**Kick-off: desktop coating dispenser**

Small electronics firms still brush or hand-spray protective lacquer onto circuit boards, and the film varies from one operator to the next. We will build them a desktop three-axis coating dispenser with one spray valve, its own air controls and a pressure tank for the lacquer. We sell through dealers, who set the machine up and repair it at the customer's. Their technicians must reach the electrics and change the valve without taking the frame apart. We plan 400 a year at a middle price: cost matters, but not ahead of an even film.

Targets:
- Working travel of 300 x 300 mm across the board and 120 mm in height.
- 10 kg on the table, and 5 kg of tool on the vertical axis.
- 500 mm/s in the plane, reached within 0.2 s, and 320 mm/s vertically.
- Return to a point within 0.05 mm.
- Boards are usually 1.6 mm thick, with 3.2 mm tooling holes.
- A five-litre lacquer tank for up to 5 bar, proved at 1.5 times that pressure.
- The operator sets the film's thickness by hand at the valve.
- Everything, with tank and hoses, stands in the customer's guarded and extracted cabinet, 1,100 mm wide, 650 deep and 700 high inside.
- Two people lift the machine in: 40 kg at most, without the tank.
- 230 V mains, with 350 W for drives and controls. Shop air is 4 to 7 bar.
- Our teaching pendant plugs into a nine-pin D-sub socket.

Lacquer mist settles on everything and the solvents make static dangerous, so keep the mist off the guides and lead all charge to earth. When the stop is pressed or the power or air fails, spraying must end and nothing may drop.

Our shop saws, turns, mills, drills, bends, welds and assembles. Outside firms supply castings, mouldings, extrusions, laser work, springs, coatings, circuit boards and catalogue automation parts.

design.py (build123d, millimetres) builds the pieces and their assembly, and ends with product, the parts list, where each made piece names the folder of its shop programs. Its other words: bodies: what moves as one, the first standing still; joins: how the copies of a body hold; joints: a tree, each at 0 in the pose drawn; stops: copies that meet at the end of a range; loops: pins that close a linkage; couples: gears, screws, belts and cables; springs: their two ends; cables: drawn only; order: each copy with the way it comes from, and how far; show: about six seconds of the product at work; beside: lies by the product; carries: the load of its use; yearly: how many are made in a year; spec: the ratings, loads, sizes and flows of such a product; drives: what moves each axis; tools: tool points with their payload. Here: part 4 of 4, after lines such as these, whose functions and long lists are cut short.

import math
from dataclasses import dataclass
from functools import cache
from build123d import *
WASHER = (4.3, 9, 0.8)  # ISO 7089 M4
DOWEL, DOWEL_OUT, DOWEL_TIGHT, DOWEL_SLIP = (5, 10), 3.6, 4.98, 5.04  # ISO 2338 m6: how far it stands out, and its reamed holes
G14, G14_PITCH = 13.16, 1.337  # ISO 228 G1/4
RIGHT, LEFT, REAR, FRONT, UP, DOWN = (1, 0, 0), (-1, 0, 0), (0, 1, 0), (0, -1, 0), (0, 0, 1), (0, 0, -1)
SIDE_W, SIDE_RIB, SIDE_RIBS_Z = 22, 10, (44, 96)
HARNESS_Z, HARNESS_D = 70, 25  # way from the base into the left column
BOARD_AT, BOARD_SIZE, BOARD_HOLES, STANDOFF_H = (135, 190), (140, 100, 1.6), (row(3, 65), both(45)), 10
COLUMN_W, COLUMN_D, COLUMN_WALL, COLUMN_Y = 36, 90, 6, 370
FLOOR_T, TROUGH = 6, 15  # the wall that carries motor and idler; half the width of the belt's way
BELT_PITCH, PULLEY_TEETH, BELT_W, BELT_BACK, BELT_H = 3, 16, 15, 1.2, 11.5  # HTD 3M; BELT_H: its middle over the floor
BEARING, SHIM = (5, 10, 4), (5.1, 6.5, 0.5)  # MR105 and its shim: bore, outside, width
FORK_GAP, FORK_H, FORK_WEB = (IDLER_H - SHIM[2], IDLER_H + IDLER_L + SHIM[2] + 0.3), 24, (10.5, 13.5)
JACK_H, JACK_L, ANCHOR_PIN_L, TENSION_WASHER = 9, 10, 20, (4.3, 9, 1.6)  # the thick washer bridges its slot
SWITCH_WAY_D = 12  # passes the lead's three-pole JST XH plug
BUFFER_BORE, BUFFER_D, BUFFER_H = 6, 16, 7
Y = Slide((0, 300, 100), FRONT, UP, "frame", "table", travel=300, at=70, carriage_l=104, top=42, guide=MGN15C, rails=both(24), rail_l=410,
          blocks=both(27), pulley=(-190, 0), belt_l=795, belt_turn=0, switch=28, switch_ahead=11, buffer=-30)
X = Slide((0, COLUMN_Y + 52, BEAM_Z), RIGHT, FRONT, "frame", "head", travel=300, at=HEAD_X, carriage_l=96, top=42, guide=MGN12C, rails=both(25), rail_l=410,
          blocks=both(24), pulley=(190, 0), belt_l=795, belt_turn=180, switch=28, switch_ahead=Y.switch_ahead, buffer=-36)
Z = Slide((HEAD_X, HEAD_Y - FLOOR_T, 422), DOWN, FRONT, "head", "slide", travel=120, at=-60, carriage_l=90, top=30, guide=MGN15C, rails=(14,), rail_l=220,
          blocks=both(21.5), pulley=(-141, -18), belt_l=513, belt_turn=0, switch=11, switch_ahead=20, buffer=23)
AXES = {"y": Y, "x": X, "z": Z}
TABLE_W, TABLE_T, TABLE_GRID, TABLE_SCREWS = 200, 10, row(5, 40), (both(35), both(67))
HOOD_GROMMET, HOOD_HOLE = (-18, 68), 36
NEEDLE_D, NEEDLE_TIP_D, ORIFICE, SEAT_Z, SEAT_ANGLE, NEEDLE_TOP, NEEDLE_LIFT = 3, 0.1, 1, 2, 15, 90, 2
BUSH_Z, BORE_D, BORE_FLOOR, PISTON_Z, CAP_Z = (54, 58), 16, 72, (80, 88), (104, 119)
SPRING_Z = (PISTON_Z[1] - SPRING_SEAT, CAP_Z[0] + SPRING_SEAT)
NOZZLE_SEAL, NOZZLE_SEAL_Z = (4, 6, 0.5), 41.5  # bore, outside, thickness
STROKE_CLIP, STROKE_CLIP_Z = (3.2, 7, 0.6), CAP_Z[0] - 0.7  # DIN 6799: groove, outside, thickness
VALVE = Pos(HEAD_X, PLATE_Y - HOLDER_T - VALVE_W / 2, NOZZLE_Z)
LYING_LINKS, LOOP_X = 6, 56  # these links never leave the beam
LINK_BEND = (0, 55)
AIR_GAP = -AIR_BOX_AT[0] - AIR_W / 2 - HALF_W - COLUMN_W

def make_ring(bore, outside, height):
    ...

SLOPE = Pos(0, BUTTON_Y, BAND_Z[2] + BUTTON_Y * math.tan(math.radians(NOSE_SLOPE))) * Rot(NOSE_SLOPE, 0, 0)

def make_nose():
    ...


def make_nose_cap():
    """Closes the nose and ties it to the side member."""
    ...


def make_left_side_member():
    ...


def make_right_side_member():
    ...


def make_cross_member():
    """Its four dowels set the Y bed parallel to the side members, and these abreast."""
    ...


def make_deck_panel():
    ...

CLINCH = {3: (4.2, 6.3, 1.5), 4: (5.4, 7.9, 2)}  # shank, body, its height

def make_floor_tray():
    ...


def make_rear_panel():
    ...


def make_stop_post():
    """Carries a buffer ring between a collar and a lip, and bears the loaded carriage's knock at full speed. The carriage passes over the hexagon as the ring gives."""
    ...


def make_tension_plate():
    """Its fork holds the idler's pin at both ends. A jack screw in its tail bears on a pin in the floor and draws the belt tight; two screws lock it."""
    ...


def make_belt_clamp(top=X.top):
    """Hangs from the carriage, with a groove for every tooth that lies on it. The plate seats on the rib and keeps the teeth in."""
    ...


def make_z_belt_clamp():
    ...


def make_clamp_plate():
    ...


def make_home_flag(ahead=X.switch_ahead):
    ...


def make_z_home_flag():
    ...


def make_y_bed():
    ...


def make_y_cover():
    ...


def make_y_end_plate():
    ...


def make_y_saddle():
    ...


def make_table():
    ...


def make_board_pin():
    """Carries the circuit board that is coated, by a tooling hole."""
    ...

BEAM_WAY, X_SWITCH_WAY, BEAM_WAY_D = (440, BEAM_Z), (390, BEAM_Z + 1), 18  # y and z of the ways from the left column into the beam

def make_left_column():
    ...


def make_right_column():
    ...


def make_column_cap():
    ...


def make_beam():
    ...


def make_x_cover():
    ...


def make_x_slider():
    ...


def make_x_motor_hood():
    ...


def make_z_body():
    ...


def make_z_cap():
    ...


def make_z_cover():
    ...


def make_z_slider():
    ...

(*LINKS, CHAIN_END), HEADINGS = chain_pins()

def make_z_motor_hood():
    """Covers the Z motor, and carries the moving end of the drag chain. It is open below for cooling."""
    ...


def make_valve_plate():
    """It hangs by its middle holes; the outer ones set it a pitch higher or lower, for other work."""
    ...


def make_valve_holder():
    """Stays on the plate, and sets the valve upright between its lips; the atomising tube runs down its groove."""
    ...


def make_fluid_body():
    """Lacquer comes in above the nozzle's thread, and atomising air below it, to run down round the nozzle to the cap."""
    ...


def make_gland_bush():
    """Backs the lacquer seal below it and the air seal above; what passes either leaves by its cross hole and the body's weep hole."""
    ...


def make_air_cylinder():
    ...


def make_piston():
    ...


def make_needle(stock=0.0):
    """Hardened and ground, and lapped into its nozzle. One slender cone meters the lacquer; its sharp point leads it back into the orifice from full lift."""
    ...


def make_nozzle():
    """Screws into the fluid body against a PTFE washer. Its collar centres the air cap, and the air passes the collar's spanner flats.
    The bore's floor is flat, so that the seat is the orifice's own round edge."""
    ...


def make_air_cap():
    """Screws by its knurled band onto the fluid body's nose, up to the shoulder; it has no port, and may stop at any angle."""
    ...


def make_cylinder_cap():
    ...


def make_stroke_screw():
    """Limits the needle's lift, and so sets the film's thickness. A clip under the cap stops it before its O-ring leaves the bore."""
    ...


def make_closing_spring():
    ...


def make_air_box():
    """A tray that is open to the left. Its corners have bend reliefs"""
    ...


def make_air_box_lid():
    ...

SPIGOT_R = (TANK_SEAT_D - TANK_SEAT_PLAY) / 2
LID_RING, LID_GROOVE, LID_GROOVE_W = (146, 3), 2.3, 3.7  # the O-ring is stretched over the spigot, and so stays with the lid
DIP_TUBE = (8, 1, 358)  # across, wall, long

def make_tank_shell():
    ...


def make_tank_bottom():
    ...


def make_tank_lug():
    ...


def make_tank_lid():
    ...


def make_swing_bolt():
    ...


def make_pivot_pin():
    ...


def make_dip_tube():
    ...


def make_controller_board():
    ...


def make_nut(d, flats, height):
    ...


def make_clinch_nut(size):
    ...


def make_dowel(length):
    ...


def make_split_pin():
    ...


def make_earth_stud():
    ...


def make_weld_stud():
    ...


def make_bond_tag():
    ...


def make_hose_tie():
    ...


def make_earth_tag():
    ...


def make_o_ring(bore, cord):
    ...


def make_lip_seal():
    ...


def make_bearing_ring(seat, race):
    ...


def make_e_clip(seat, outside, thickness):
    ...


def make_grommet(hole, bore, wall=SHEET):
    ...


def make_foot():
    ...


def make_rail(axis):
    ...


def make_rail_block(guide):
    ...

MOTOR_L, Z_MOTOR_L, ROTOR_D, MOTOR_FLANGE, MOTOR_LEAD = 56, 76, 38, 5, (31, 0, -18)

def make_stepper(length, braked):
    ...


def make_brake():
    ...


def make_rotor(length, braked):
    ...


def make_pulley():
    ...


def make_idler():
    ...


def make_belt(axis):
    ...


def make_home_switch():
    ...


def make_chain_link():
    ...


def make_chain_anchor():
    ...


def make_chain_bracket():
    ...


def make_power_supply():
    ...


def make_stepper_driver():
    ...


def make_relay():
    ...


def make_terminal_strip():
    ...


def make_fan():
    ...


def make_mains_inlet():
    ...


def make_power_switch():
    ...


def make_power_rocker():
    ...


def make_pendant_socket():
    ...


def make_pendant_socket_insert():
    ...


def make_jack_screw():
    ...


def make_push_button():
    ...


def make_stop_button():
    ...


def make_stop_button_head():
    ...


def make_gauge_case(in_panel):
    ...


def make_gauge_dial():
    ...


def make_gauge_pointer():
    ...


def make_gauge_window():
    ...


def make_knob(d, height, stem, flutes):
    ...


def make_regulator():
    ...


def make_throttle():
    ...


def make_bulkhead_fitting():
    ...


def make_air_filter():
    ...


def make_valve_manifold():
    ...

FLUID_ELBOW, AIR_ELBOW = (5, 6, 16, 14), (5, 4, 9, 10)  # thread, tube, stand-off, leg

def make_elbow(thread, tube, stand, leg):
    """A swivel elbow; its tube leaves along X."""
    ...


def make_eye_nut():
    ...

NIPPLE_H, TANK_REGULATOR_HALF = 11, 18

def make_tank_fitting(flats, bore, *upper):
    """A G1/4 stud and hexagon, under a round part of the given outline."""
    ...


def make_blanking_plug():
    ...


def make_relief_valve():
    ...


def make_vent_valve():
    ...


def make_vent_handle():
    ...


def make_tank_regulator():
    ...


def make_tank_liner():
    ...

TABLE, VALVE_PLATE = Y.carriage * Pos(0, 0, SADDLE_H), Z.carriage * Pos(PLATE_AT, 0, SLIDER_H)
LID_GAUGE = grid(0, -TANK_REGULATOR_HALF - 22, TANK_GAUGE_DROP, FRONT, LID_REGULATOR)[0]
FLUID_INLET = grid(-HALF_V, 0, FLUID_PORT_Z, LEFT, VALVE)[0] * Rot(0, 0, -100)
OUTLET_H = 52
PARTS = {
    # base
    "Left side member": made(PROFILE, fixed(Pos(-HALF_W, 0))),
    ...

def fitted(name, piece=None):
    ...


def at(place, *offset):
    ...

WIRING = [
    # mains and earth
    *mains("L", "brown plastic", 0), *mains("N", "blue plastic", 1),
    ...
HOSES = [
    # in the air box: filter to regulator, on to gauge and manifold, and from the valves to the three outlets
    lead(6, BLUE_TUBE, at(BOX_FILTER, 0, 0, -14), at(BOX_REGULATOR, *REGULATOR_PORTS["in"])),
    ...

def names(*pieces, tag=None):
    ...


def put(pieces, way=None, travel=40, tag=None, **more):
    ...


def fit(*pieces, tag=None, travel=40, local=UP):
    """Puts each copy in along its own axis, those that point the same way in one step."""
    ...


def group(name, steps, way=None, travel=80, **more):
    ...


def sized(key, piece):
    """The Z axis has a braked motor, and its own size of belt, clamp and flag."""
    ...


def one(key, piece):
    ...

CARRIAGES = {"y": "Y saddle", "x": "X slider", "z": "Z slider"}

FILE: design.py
def axis_steps(key):
    axis, rail = AXES[key], f"{key.upper()} rail"
    out, behind = Vector(axis.out), -Vector(axis.out)
    motor = [sized(key, "Stepper motor"), sized(key, "Stepper rotor"), "Z brake"]
    inward = -Plane(axis.idler).x_dir
    tensioner = (put("Tension plate", tag=key) + put(["Idler", "Idler bearing inner ring", "Idler bearing outer ring"], inward, tag=key) + put("Idler shim", inward, tag=key)
                 + fit("Idler pin", tag=key))
    # On the bench the closed belt is laid in the fork with the idler, and the clamp is screwed onto it; all go in together, and the belt is looped over the pulley
    clamp = put(sized(key, "Belt clamp"), tag=key) + fit("Clamp plate", tag=key, local=REAR) + fit("Clamp plate screw", tag=key)
    carriage = put(CARRIAGES[key]) + fit(sized(key, "Home flag"), tag=key, local=LEFT) + fit("Home flag screw", "Dowel", tag=key)
    return (fit("Tension anchor pin", tag=key, travel=60) + fit(rail, f"{rail} screw")
            + group(f"{key} motor", put(motor, tag=key) + fit("Pulley", "Pulley set screw", tag=key), behind) + fit("Motor screw", tag=key, travel=110)
            + group(f"{key} tensioner", tensioner, out) + group(f"{key} clamp", clamp, out) + put(sized(key, "Belt"), tag=key, in_place="wound")
            + fit("Tension jack screw", "Tension washer", "Tension screw", tag=key)
            + put(f"{rail} block", -Vector(axis.along), 330) + fit("Stop post", "Buffer", "Home switch", "Home switch screw", "Lead grommet", tag=key)
            + group(f"{key} carriage", carriage, out) + fit(f"{CARRIAGES[key]} screw", "Belt clamp screw", tag=key))


def earth_steps(tag):
    return fit("Earth stud", tag=tag, local=DOWN) + fit("Earth tag", "Earth lock washer", "Earth nut", tag=tag)


GAUGE_WORKS = ["Gauge dial", "Gauge pointer", "Gauge window"]
NOSE_STEPS = (put("Nose") + fit("Push button") + put(["Stop button", "Stop button head"], Plane(SLOPE).z_dir) + fit("Button nut", travel=28)
              + put(["Power switch", "Power switch rocker"], FRONT) + put(["Pendant socket", "Pendant socket insert"], FRONT) + fit("Jack screw")
              + fit("Earth screw", "Earth tag", "Earth lock washer", "Earth nut", tag="nose"))
TRAY_STEPS = (put("Floor tray") + fit("Tray nut", "Foot nut") + fit("Standoff", "Foot", local=DOWN) + earth_steps("tray")
              + fit("Foot screw", "Power supply", "Power supply washer", "Power supply screw", "Stepper driver", "Drive relay", "Terminal strip", "Unit screw", "Controller board", "Controller screw"))
REAR_STEPS = put("Rear panel") + earth_steps("panel") + fit("Mains inlet", "Fan", "Fan screw", "Fan nut")
VALVE_STEPS = (put("Fluid body") + fit("Nozzle seal", "Nozzle", "Air cap", local=DOWN) + fit("Needle lip seal", "Gland bush")
               + group("cylinder", put("Air cylinder") + put("Needle O-ring", DOWN), UP) + fit("Valve earth tag", "Air cylinder screw", travel=60)
               + group("needle", put("Needle") + fit("Piston", "Piston nut", "Piston O-ring"), UP, 115) + fit("Closing spring")
               + group("cap", put("Cylinder cap") + put("Cylinder cap O-ring", DOWN) + group("stroke", put("Stroke screw") + fit("Stroke lock nut", "Stroke screw O-ring", local=DOWN), UP)
                       + fit("Stroke screw clip", local=LEFT), UP)
               + fit("Fluid elbow", "Air elbow", "Atomiser elbow"))
CROSS_DOWELS = dict(zip(names("Cross member"), (names("Dowel", tag="cross")[:4], names("Dowel", tag="cross")[4:])))
CROSS_STEPS = [step for member, dowels in CROSS_DOWELS.items() for step in group(member.lower(), [{"put": [member]}, {"put": dowels, "from": list(UP), "travel": 20}], DOWN)]
FROM_INSIDE = {"path": [[0, 22, 0], [-90, 0, 0]]}
AIR_BOX_STEPS = (put("Air box spacer", LEFT) + group("air box", put("Air box") + fit("Air box grommet"), LEFT) + fit("Air box screw", travel=90)
                 + put(["Panel gauge", *GAUGE_WORKS], FRONT, 60, "box") + put("Panel gauge nut", path=[[0, 45, 0], [-90, 0, 0]])
                 + put("Regulator", **FROM_INSIDE) + fit("Regulator nut", "Regulator knob") + put("Throttle", **FROM_INSIDE) + fit("Panel nut", "Throttle knob", tag="throttle")
                 + fit("Bulkhead fitting", "Air filter") + fit("Panel nut", tag="fittings", travel=18) + put("Solenoid manifold", LEFT, 80) + fit("Manifold screw")
                 + group("air box lid", put("Air box lid") + fit("Air box lid nut"), LEFT) + fit("Air box lid screw"))
LID_STEPS = (put("Tank lid") + put("Tank lid O-ring", DOWN) + put(["Vent valve", "Vent valve handle"], UP) + fit("Blanking plug", "Relief valve", "Air nipple")
             + put(["Tank regulator", "Tank regulator ring", "Tank regulator knob"], UP) + put(["Tank gauge", *GAUGE_WORKS], Plane(LID_GAUGE).z_dir, tag="tank")
             + fit("Tank air inlet", "Outlet fitting") + put("Dip tube", DOWN))
TANK_STEPS = (put("Tank shell") + put("Tank bottom", DOWN) + fit("Tank lug", local=RIGHT) + fit("Tank earth stud", "Earth lock washer", "Earth nut", tag="tank")
              + put("Tank liner", UP, 360) + group("lid", LID_STEPS, UP, 360) + fit("Swing bolt", local=RIGHT) + fit("Pivot pin", local=DOWN) + fit("Split pin", travel=25) + fit("Eye nut"))
ORDER = (put("Y bed") + CROSS_STEPS + fit("Y bed screw", "Left side member", "Right side member", "Cross member screw")
         + fit("Earth tag", "Earth lock washer", "Earth screw", tag="side")
         + axis_steps("y") + fit("Y cover") + fit("Y end plate", local=RIGHT) + fit("Y end plate screw", "Y cover screw")
         + group("nose", NOSE_STEPS, FRONT) + [{"put": [cap], "from": list(way), "travel": 30} for cap, way in zip(names("Nose cap"), (LEFT, RIGHT))] + fit("Nose cap screw")
         + fit("Dowel", tag="columns") + put("Right column", RIGHT) + group("beam", put("Beam") + fit("Dowel", tag="beam") + axis_steps("x"), LEFT, 30) + fit("Column bolt", tag="right", travel=60)
         + group("left column", put("Left column") + fit("Beam grommet", "Lead grommet", tag="column"), LEFT) + fit("Column bolt", "Harness sleeve", tag="left", travel=60)
         + fit("Column cap", "Column cap screw", "X cover", "X cover screw", "X motor hood", "X motor hood screw", "Chain anchor", "Chain anchor screw")
         + fit("Z body", "Z body screw", travel=70) + axis_steps("z") + fit("Z cap", local=RIGHT) + fit("Z cap screw", "Z cover", "Z cover screw")
         + group("hood", put("Z motor hood") + fit("Hose grommet") + put("Chain bracket", RIGHT) + fit("Chain bracket screw"), REAR, 140) + fit("Z motor hood screw")
         + [{"put": [link], "in_place": "opened"} for link in names("Chain link")]  # each link's cheeks spring over the studs of the last
         + fit("Valve plate", "Valve plate screw") + put("Valve holder", FRONT) + fit("Valve holder screw") + group("valve", VALVE_STEPS, FRONT) + fit("Fluid body screw", travel=45)
         + AIR_BOX_STEPS + put("Hose tie", in_place="tied")
         + group("tray", TRAY_STEPS, DOWN) + fit("Tray screw") + group("rear panel", REAR_STEPS, REAR) + fit("Rear panel screw")
         # Every lead from the frame is plugged from above, through the open deck.
         + fit("Deck panel", "Deck screw", "Table", "Table screw", "Board pin")
         # The welded tank is proved with water at 7.5 bar before it is painted.
         + group("tank", TANK_STEPS, LEFT, 150))

# Set screws, stop posts and all screws on the moving bodies go in with medium thread locker, pipe threads and elbows with thread
# sealant, and the air cylinder's O-rings with grease. They can be undone, and aren't listed as joins
JOINS = [
    *([copy, "Floor tray-1", "press"] for copy in names("Tray nut", "Foot nut", "Standoff", "Earth stud", tag="tray")),
    [one("panel", "Earth stud"), "Rear panel-1", "press"],
    *([copy, "Air box lid-1", "press"] for copy in names("Air box lid nut")),
    *([one(key, "Idler pin"), one(key, "Tension plate"), "press"] for key in AXES),
    *([one(key, "Tension anchor pin"), housing, "press"] for key, housing in zip(AXES, names("Y bed", "Beam", "Z body"))),
    *([copy, "Beam-1", "press"] for copy in names("Dowel", tag="beam")),
    *([copy, member, "press"] for member, dowels in CROSS_DOWELS.items() for copy in dowels),
    *([copy, f"{side} side member-1", "press"] for copy, side in zip(names("Dowel", tag="columns"), ("Left", "Left", "Right", "Right"))),
    *([copy, f"{CARRIAGES[key]}-1", "press"] for key in AXES for copy in names("Dowel", tag=key)),
    *([copy, "Tank shell-1", "weld"] for copy in names("Tank bottom", "Tank lug")),  # MIG fillets
    ["Tank earth stud-1", "Tank shell-1", "weld"],  # stud weld
    ["Dip tube-1", "Outlet fitting-1", "crimp"],  # a nut draws the fitting's ferrule onto the tube
    ["Tank liner-1", "Tank bottom-1", "rests"],
    ["Piston-1", "Needle-1", "glue"],  # anaerobic thread sealant, which also keeps the air from passing the thread
    # Each is pushed onto its unit's splined stem, and turns with it
    ["Regulator knob-1", "Regulator-1", "press"], ["Throttle knob-1", "Throttle-1", "press"], ["Vent valve handle-1", "Vent valve-1", "press"],
    ["Power switch-1", "Nose-1", "snap"], ["Mains inlet-1", "Rear panel-1", "snap"],
]


# ================================================================ motion
def axis_joints(key):
    axis = AXES[key]
    slide = {"name": key, "type": "slide", "on": axis.fixed, "moves": axis.moving, "at": list(axis.carriage.position), "axis": list(axis.along), "range": list(axis.limits)}
    return [slide, *({"name": f"{key} {wheel}", "type": "hinge", "on": axis.fixed, "moves": f"{key} {wheel}", "at": list(at(place, 0, 0, BELT_H)), "axis": list(axis.out)}
                     for wheel, place in (("motor", axis.motor), ("idler", axis.idler)))]


def belt_couples(key):
    """The belt carries the clamp 48 mm for each turn of the motor, and turns the idler."""
    turn = -math.cos(math.radians(AXES[key].belt_turn)) * 360 / (BELT_PITCH * PULLEY_TEETH)
    pulley, belt, clamp = (one(key, piece) for piece in ("Pulley", sized(key, "Belt"), sized(key, "Belt clamp")))
    return [{"follows": f"{key} motor", "drive": key, "ratio": turn, "between": [pulley, clamp], "belt": belt},
            {"follows": f"{key} idler", "drive": f"{key} motor", "between": [one(key, "Idler"), pulley], "belt": belt}]


LOOP_LINKS = len(LINKS) - LYING_LINKS
CHAIN_BODIES = ["frame", *(f"chain {k}" for k in range(1, LOOP_LINKS + 1))]
CHAIN_BENDS = {  # at each pin of the loop, by the place of the head; the two pins without a figure bend as the loop closes
    0: [HEADINGS[pin] - HEADINGS[pin - 1] for pin in range(LYING_LINKS, len(LINKS))],
    -141: (1, 21, 37, 42, 35, 21, None, 0, 0, None, 0, 0),
    -61: (0, 0, 12, 31, 43, 38, None, 19, 5, None, 1, 0),
    79: (0, 0, 0, 0, 3, 23, None, 46, 35, None, 17, 4),
    159: (0, 1, 2, 2, 0, 0, None, 22, 41, None, 35, 16),
}
LEFT_END, WORK_LEFT, _, WORK_RIGHT, RIGHT_END = sorted(CHAIN_BENDS)
SPRAY_Z, SPRAY_ROWS = 110, (-112, -42, 28)  # the tip runs 10 mm over the board


def chain_joint(k):
    return {"name": CHAIN_BODIES[k + 1], "type": "hinge", "on": CHAIN_BODIES[k], "moves": CHAIN_BODIES[k + 1], "at": list(LINKS[LYING_LINKS + k].position),
            "axis": list(FRONT), "range": [limit - CHAIN_BENDS[0][k] for limit in LINK_BEND], "limp": True}


def traverse(*places, speed=200):
    pins = [k for k, bend in enumerate(CHAIN_BENDS[LEFT_END]) if bend is not None]
    return [{"move": {"x": x, **{CHAIN_BODIES[k + 1]: CHAIN_BENDS[x][k] - CHAIN_BENDS[0][k] for k in pins}}, "seconds": abs(x - start) / speed, "steady": True}
            for start, x in zip(places, places[1:])]


SHOW = [
    *traverse(0, WORK_LEFT, LEFT_END, WORK_LEFT, speed=300),
    {"move": {"y": SPRAY_ROWS[0], "z": SPRAY_Z}, "seconds": 0.7},
    {"move": {"needle": NEEDLE_LIFT}, "seconds": 0.1},
    *traverse(WORK_LEFT, 0, WORK_RIGHT),
    {"move": {"y": SPRAY_ROWS[1]}, "seconds": 0.35},
    *traverse(WORK_RIGHT, 0, WORK_LEFT),
    {"move": {"y": SPRAY_ROWS[2]}, "seconds": 0.35},
    *traverse(WORK_LEFT, 0, WORK_RIGHT),
    {"move": {"needle": 0}, "seconds": 0.1},
    {"move": {"y": 0, "z": 0}, "seconds": 0.6},
    *traverse(WORK_RIGHT, RIGHT_END, WORK_RIGHT, 0, speed=300),
]

BODIES = {"frame": []}

for piece, (_, copies) in PARTS.items():
    for number, (body, _, _) in enumerate(copies, 1):
        BODIES.setdefault(body, []).append(f"{piece}-{number}")

if __name__ == "__main__":
    assembly = Compound(children=[
        *fitted("Left side member", make_left_side_member()),  # Left side member
        *fitted("Right side member", make_right_side_member()),  # Right side member
        *fitted("Cross member", make_cross_member()),  # Cross member
        *fitted("Cross member screw"),  # Cross member screw
        *fitted("Nose", make_nose()),  # Nose
        *fitted("Nose cap", make_nose_cap()),  # Nose cap
        *fitted("Nose cap screw"),  # Nose cap screw
        *fitted("Deck panel", make_deck_panel()),  # Deck panel
        *fitted("Deck screw"),  # Deck screw
        *fitted("Floor tray", make_floor_tray()),  # Floor tray
        *fitted("Tray screw"),  # Tray screw
        *fitted("Rear panel", make_rear_panel()),  # Rear panel
        *fitted("Rear panel screw"),  # Rear panel screw
        *fitted("Foot", make_foot()),  # Foot
        *fitted("Foot nut", make_clinch_nut(4)),  # Foot nut
        *fitted("Foot screw"),  # Foot screw
        *fitted("Y bed", make_y_bed()),  # Y bed
        *fitted("Y bed screw"),  # Y bed screw
        *fitted("Y rail", make_rail(Y)),  # Y rail
        *fitted("Y rail block", make_rail_block(Y.guide)),  # Y rail block
        *fitted("Y rail screw"),  # Y rail screw
        *fitted("Y saddle", make_y_saddle()),  # Y saddle
        *fitted("Y saddle screw"),  # Y saddle screw
        *fitted("Y cover", make_y_cover()),  # Y cover
        *fitted("Y end plate", make_y_end_plate()),  # Y end plate
        *fitted("Y end plate screw"),  # Y end plate screw
        *fitted("Y cover screw"),  # Y cover screw
        *fitted("Table", make_table()),  # Table
        *fitted("Table screw"),  # Table screw
        *fitted("Board pin", make_board_pin()),  # Board pin
        *fitted("Left column", make_left_column()),  # Left column
        *fitted("Right column", make_right_column()),  # Right column
        *fitted("Column bolt"),  # Column bolt
        *fitted("Harness sleeve", make_grommet(HARNESS_D, 22, SIDE_W + COLUMN_WALL)),  # Harness sleeve
        *fitted("Beam grommet", make_grommet(BEAM_WAY_D, 15, COLUMN_WALL)),  # Beam grommet
        *fitted("Column cap", make_column_cap()),  # Column cap
        *fitted("Column cap screw"),  # Column cap screw
        *fitted("Beam", make_beam()),  # Beam
        *fitted("X rail", make_rail(X)),  # X rail
        *fitted("X rail block", make_rail_block(X.guide)),  # X rail block
        *fitted("X rail screw"),  # X rail screw
        *fitted("X slider", make_x_slider()),  # X slider
        *fitted("X slider screw"),  # X slider screw
        *fitted("X cover", make_x_cover()),  # X cover
        *fitted("X cover screw"),  # X cover screw
        *fitted("X motor hood", make_x_motor_hood()),  # X motor hood
        *fitted("X motor hood screw"),  # X motor hood screw
        *fitted("Z body", make_z_body()),  # Z body
        *fitted("Z body screw"),  # Z body screw
        *fitted("Z rail", make_rail(Z)),  # Z rail
        *fitted("Z rail block", make_rail_block(Z.guide)),  # Z rail block
        *fitted("Z rail screw"),  # Z rail screw
        *fitted("Z slider", make_z_slider()),  # Z slider
        *fitted("Z slider screw"),  # Z slider screw
        *fitted("Z cap", make_z_cap()),  # Z cap
        *fitted("Z cap screw"),  # Z cap screw
        *fitted("Z cover", make_z_cover()),  # Z cover
        *fitted("Z cover screw"),  # Z cover screw
        *fitted("Z motor hood", make_z_motor_hood()),  # Z motor hood
        *fitted("Z motor hood screw"),  # Z motor hood screw
        *fitted("Hose grommet", make_grommet(HOOD_HOLE, 30)),  # Hose grommet
        *fitted("Valve plate", make_valve_plate()),  # Valve plate
        *fitted("Valve plate screw"),  # Valve plate screw
        *fitted("Dowel", make_dowel(DOWEL[1])),  # Dowel
        *fitted("Stepper motor", make_stepper(MOTOR_L, braked=False)),  # Stepper motor
        *fitted("Stepper rotor", make_rotor(MOTOR_L, braked=False)),  # Stepper rotor
        *fitted("Motor screw"),  # Motor screw
        *fitted("Pulley", make_pulley()),  # Pulley
        *fitted("Belt", make_belt(X)),  # Belt
        *fitted("Belt clamp", make_belt_clamp()),  # Belt clamp
        *fitted("Z stepper motor", make_stepper(Z_MOTOR_L, braked=True)),  # Z stepper motor
        *fitted("Z stepper rotor", make_rotor(Z_MOTOR_L, braked=True)),  # Z stepper rotor
        *fitted("Z brake", make_brake()),  # Z brake
        *fitted("Z belt", make_belt(Z)),  # Z belt
        *fitted("Z belt clamp", make_z_belt_clamp()),  # Z belt clamp
        *fitted("Pulley set screw"),  # Pulley set screw
        *fitted("Belt clamp screw"),  # Belt clamp screw
        *fitted("Clamp plate", make_clamp_plate()),  # Clamp plate
        *fitted("Clamp plate screw"),  # Clamp plate screw
        *fitted("Tension plate", make_tension_plate()),  # Tension plate
        *fitted("Tension screw"),  # Tension screw
        *fitted("Tension washer", make_ring(*TENSION_WASHER)),  # Tension washer
        *fitted("Tension anchor pin", make_dowel(ANCHOR_PIN_L)),  # Tension anchor pin
        *fitted("Tension jack screw"),  # Tension jack screw
        *fitted("Idler pin", make_dowel(FORK_H)),  # Idler pin
        *fitted("Idler", make_idler()),  # Idler
        *fitted("Idler bearing inner ring", make_bearing_ring(BEARING[0], 6.9)),  # Idler bearing inner ring
        *fitted("Idler bearing outer ring", make_bearing_ring(BEARING[1], 6.95)),  # Idler bearing outer ring
        *fitted("Idler shim", make_ring(*SHIM)),  # Idler shim
        *fitted("Home switch", make_home_switch()),  # Home switch
        *fitted("Home switch screw"),  # Home switch screw
        *fitted("Lead grommet", make_grommet(SWITCH_WAY_D, 6, FLOOR_T)),  # Lead grommet
        *fitted("Home flag", make_home_flag()),  # Home flag
        *fitted("Z home flag", make_z_home_flag()),  # Z home flag
        *fitted("Home flag screw"),  # Home flag screw
        *fitted("Stop post", make_stop_post()),  # Stop post
        *fitted("Buffer", make_ring(BUFFER_BORE, BUFFER_D, BUFFER_H)),  # Buffer
        *fitted("Chain anchor", make_chain_anchor()),  # Chain anchor
        *fitted("Chain anchor screw"),  # Chain anchor screw
        *fitted("Chain link", make_chain_link()),  # Chain link
        *fitted("Chain bracket", make_chain_bracket()),  # Chain bracket
        *fitted("Chain bracket screw"),  # Chain bracket screw
        *fitted("Valve holder", make_valve_holder()),  # Valve holder
        *fitted("Valve holder screw"),  # Valve holder screw
        *fitted("Fluid body", make_fluid_body()),  # Fluid body
        *fitted("Fluid body screw"),  # Fluid body screw
        *fitted("Air cylinder", make_air_cylinder()),  # Air cylinder
        *fitted("Air cylinder screw"),  # Air cylinder screw
        *fitted("Valve earth tag", make_bond_tag()),  # Valve earth tag
        *fitted("Nozzle", make_nozzle()),  # Nozzle
        *fitted("Nozzle seal", make_ring(*NOZZLE_SEAL)),  # Nozzle seal
        *fitted("Air cap", make_air_cap()),  # Air cap
        *fitted("Gland bush", make_gland_bush()),  # Gland bush
        *fitted("Needle lip seal", make_lip_seal()),  # Needle lip seal
        *fitted("Needle O-ring", make_o_ring(2.9, 1.78)),  # Needle O-ring
        *fitted("Needle", make_needle()),  # Needle
        *fitted("Piston", make_piston()),  # Piston
        *fitted("Piston nut", make_nut(3, 5.5, 2.4)),  # Piston nut
        *fitted("Piston O-ring", make_o_ring(12.5, 2)),  # Piston O-ring
        *fitted("Closing spring", make_closing_spring()),  # Closing spring
        *fitted("Cylinder cap", make_cylinder_cap()),  # Cylinder cap
        *fitted("Cylinder cap O-ring", make_o_ring(15.5, 1.5)),  # Cylinder cap O-ring
        *fitted("Stroke screw", make_stroke_screw()),  # Stroke screw
        *fitted("Stroke screw O-ring", make_o_ring(2.8, 1)),  # Stroke screw O-ring
        *fitted("Stroke lock nut", make_nut(6, 10, 3)),  # Stroke lock nut
        *fitted("Stroke screw clip", make_e_clip(*STROKE_CLIP)),  # Stroke screw clip
        *fitted("Fluid elbow", make_elbow(*FLUID_ELBOW)),  # Fluid elbow
        *fitted("Air elbow", make_elbow(*AIR_ELBOW)),  # Air elbow
        *fitted("Atomiser elbow", make_elbow(*AIR_ELBOW)),  # Atomiser elbow
        *fitted("Hose tie", make_hose_tie()),  # Hose tie
        *fitted("Air box", make_air_box()),  # Air box
        *fitted("Air box spacer", make_ring(4.3, 10, AIR_GAP)),  # Air box spacer
        *fitted("Air box screw"),  # Air box screw
        *fitted("Air box grommet", make_grommet(10, 6)),  # Air box grommet
        *fitted("Air box lid", make_air_box_lid()),  # Air box lid
        *fitted("Air box lid nut", make_clinch_nut(3)),  # Air box lid nut
        *fitted("Air box lid screw"),  # Air box lid screw
        *fitted("Panel gauge", make_gauge_case(in_panel=True)),  # Panel gauge
        *fitted("Panel gauge nut", make_ring(40, 47, 5)),  # Panel gauge nut
        *fitted("Gauge dial", make_gauge_dial()),  # Gauge dial
        *fitted("Gauge pointer", make_gauge_pointer()),  # Gauge pointer
        *fitted("Gauge window", make_gauge_window()),  # Gauge window
        *fitted("Regulator", make_regulator()),  # Regulator
        *fitted("Regulator nut", make_ring(30, 36, 5)),  # Regulator nut
        *fitted("Regulator knob", make_knob(38, 20, 12, 18)),  # Regulator knob
        *fitted("Throttle", make_throttle()),  # Throttle
        *fitted("Throttle knob", make_knob(17, 12, 4, 12)),  # Throttle knob
        *fitted("Bulkhead fitting", make_bulkhead_fitting()),  # Bulkhead fitting
        *fitted("Air filter", make_air_filter()),  # Air filter
        *fitted("Panel nut", make_nut(12, 14.5, 3)),  # Panel nut
        *fitted("Solenoid manifold", make_valve_manifold()),  # Solenoid manifold
        *fitted("Manifold screw"),  # Manifold screw
        *fitted("Push button", make_push_button()),  # Push button
        *fitted("Stop button", make_stop_button()),  # Stop button
        *fitted("Stop button head", make_stop_button_head()),  # Stop button head
        *fitted("Button nut", make_nut(16, 19, 3)),  # Button nut
        *fitted("Power switch", make_power_switch()),  # Power switch
        *fitted("Power switch rocker", make_power_rocker()),  # Power switch rocker
        *fitted("Pendant socket", make_pendant_socket()),  # Pendant socket
        *fitted("Pendant socket insert", make_pendant_socket_insert()),  # Pendant socket insert
        *fitted("Jack screw", make_jack_screw()),  # Jack screw
        *fitted("Mains inlet", make_mains_inlet()),  # Mains inlet
        *fitted("Fan", make_fan()),  # Fan
        *fitted("Fan screw"),  # Fan screw
        *fitted("Fan nut", make_nut(4, 7, 3.2)),  # Fan nut
        *fitted("Power supply", make_power_supply()),  # Power supply
        *fitted("Power supply washer", make_ring(*WASHER)),  # Power supply washer
        *fitted("Power supply screw"),  # Power supply screw
        *fitted("Stepper driver", make_stepper_driver()),  # Stepper driver
        *fitted("Drive relay", make_relay()),  # Drive relay
        *fitted("Terminal strip", make_terminal_strip()),  # Terminal strip
        *fitted("Tray nut", make_clinch_nut(3)),  # Tray nut
        *fitted("Unit screw"),  # Unit screw
        *fitted("Earth stud", make_earth_stud()),  # Earth stud
        *fitted("Earth tag", make_earth_tag()),  # Earth tag
        *fitted("Earth lock washer", make_ring(4.3, 8, 0.5)),  # Earth lock washer
        *fitted("Earth nut", make_nut(4, 7, 3.2)),  # Earth nut
        *fitted("Earth screw"),  # Earth screw
        *fitted("Standoff", make_ring(3, CLINCH[3][0], STANDOFF_H)),  # Standoff
        *fitted("Controller board", make_controller_board()),  # Controller board
        *fitted("Controller screw"),  # Controller screw
        *fitted("Tank shell", make_tank_shell()),  # Tank shell
        *fitted("Tank bottom", make_tank_bottom()),  # Tank bottom
        *fitted("Tank lug", make_tank_lug()),  # Tank lug
        *fitted("Tank earth stud", make_weld_stud()),  # Tank earth stud
        *fitted("Tank liner", make_tank_liner()),  # Tank liner
        *fitted("Tank lid", make_tank_lid()),  # Tank lid
        *fitted("Tank lid O-ring", make_o_ring(2 * SPIGOT_R, LID_RING[1])),  # Tank lid O-ring
        *fitted("Swing bolt", make_swing_bolt()),  # Swing bolt
        *fitted("Pivot pin", make_pivot_pin()),  # Pivot pin
        *fitted("Split pin", make_split_pin()),  # Split pin
        *fitted("Eye nut", make_eye_nut()),  # Eye nut
        *fitted("Outlet fitting", make_tank_fitting(17, DIP_TUBE[0], (7, 8), (7, OUTLET_H - 3), (5, OUTLET_H))),  # Outlet fitting
        *fitted("Blanking plug", make_blanking_plug()),  # Blanking plug
        *fitted("Dip tube", make_dip_tube()),  # Dip tube
        *fitted("Air nipple", make_tank_fitting(17, 7, (G14 / 2, NIPPLE_H), (G14 / 2, NIPPLE_H + 9))),  # Air nipple
        *fitted("Tank regulator", make_tank_regulator()),  # Tank regulator
        *fitted("Tank regulator ring", make_ring(30, 39, 7)),  # Tank regulator ring
        *fitted("Tank regulator knob", make_knob(28, 32, 12, 10)),  # Tank regulator knob
        *fitted("Tank gauge", make_gauge_case(in_panel=False)),  # Tank gauge
        *fitted("Tank air inlet", make_tank_fitting(16, 8.1, (7, 9), (7, 12), (5.5, 14))),  # Tank air inlet
        *fitted("Relief valve", make_relief_valve()),  # Relief valve
        *fitted("Vent valve", make_vent_valve()),  # Vent valve
        *fitted("Vent valve handle", make_vent_handle()),  # Vent valve handle
    ])

product = {
    "name": "Desktop three-axis coating dispenser robot",
    "yearly": 400,
    "pieces": {name: entry if "bought" in entry else {"folder": name.lower().replace(" ", "_"), **entry} for name, (entry, _) in PARTS.items()},
    "bodies": BODIES,
    "joins": JOINS,
    "joints": [*(joint for key in AXES for joint in axis_joints(key)),
               {"name": "needle", "type": "slide", "on": "slide", "moves": "needle", "at": list(at(VALVE, 0, 0, PISTON_Z[0])), "axis": list(UP), "range": [0, NEEDLE_LIFT]},
               *(chain_joint(k) for k in range(LOOP_LINKS))],
    "loops": [{"between": [CHAIN_BODIES[-1], "head"], "at": list(CHAIN_END.position), "axis": list(FRONT)}],  # the pivoting end bracket has no stops
    "stops": [*({"joint": key, "at": end, "between": [f"{CARRIAGES[key]}-1", buffer]}
                for key, axis in AXES.items() for end, buffer in zip(axis.limits, names("Buffer", tag=key))),
              {"joint": "needle", "at": 0, "between": ["Needle-1", "Nozzle-1"]}, {"joint": "needle", "at": NEEDLE_LIFT, "between": ["Needle-1", "Stroke screw-1"]}],
    "couples": [couple for key in AXES for couple in belt_couples(key)],
    "springs": [{"copy": "Closing spring-1", "from": ["needle", list(at(VALVE, 0, 0, SPRING_Z[0]))], "to": ["slide", list(at(VALVE, 0, 0, SPRING_Z[1]))]}],
    # Forces: the motor's torque over the pulley's pitch radius of 7.64 mm. X and Y have 1.2 N m at rest and 0.61 at 625 rpm, Z has 2.0 and 1.15 at 400 rpm.
    # Each belt is tensioned to 50 N a side, so that it stays taut up to 100 N. It runs 17.5 mm from the motor's face, and bends the 8 mm shaft with 35 MPa.
    # The needle: 0.4 and 0.7 MPa on the piston, less the spring.
    "drives": [{"joint": "y", "by": ["Stepper motor-1", "Stepper rotor-1"], "rated": 80, "peak": 150, "speed": 500},
               {"joint": "x", "by": ["Stepper motor-2", "Stepper rotor-2"], "rated": 80, "peak": 150, "speed": 500},
               {"joint": "z", "by": ["Z stepper motor-1", "Z stepper rotor-1"], "rated": 150, "peak": 250, "speed": 320, "brake": True},
               {"joint": "needle", "by": ["Air cylinder-1", "Piston-1"], "rated": 30, "peak": 88, "speed": 100}],
    "tools": [{"on": "Nozzle-1", "at": list(VALVE.position), "payload_kg": 5}, {"on": "Table-1", "at": list(at(TABLE, 0, 0, TABLE_T)), "payload_kg": 10}],
    # Supply rails
    #   230 V, 2 A: fused inlet, two-pole rocker, power supply.
    #   Static bond: a wire from the power supply's earth through column, beam and chain to a tag on the spray valve; from there the
    #   conductive hose to the tank's lid and dip tube. The tank has a stud for the shop's earthing clamp too.
    #   24 V drives, 14.6 A: power supply, drive relay, terminal strip, three drivers of 4.2 A peak.
    #   24 V logic, 1 A: power supply, controller board (fan; 5 V 0.5 A converter for processor, home switches and the drivers' inputs).
    #   24 V safe, 0.5 A: logic rail through the stop button's closed contact; feeds relay coil, Z brake and both solenoids,
    #   so the stop cuts the drives, sets the brake and closes the needle.
    # Loads and inputs
    #   Y motor 2.8 A: Y driver, four cores in the base. X motor 2.8 A: X driver, four cores through left column and beam.
    #   Z motor 3 A: Z driver, four cores through column, beam and chain. Z brake: board socket "brake", two cores the same way.
    #   Home switches: sockets "x home", "y home", "z home", three cores each. Solenoids: socket "valves", four cores through the column.
    #   Start, reset, purge, stop, fan, relay coil: a socket and two cores each. Pendant: RS-232 and 5 V, four cores to the DE-9.
    # Cable ties hold every line to both end brackets of the chain, and the harness to the tray; these ties, the mains lead and the
    # two 8 mm tubes from the shop's air to filter and tank aren't drawn
    "cables": WIRING + HOSES,
    "order": ORDER,
    "show": SHOW,
    "carries": [{"on": ["Table-1"], "newtons": 100}, {"on": ["Valve plate-1"], "newtons": 50}],
    "beside": ["Tank shell-1"],  # the whole tank stands on the bench by itself, linked only by its hose
    "spec": {"grams": 48000,  # an estimate: 35 kg for the machine and 13 kg for the empty tank
             "volts": 230, "watts": 350,
             "loads": [{"in": "Tank shell-1", "bar": 5}, {"in": "Air cylinder-1", "bar": 7}],
             "flows": [{"of": "lacquer", "bar": 3, "in": list(at(FLUID_INLET, FLUID_ELBOW[3] - 1, 0, FLUID_ELBOW[2])), "out": list(at(VALVE, 0, 0, 0.5)),
                        "open": {"needle": NEEDLE_LIFT}, "shut": {"needle": 0}, "bore": 0.4}]},
}
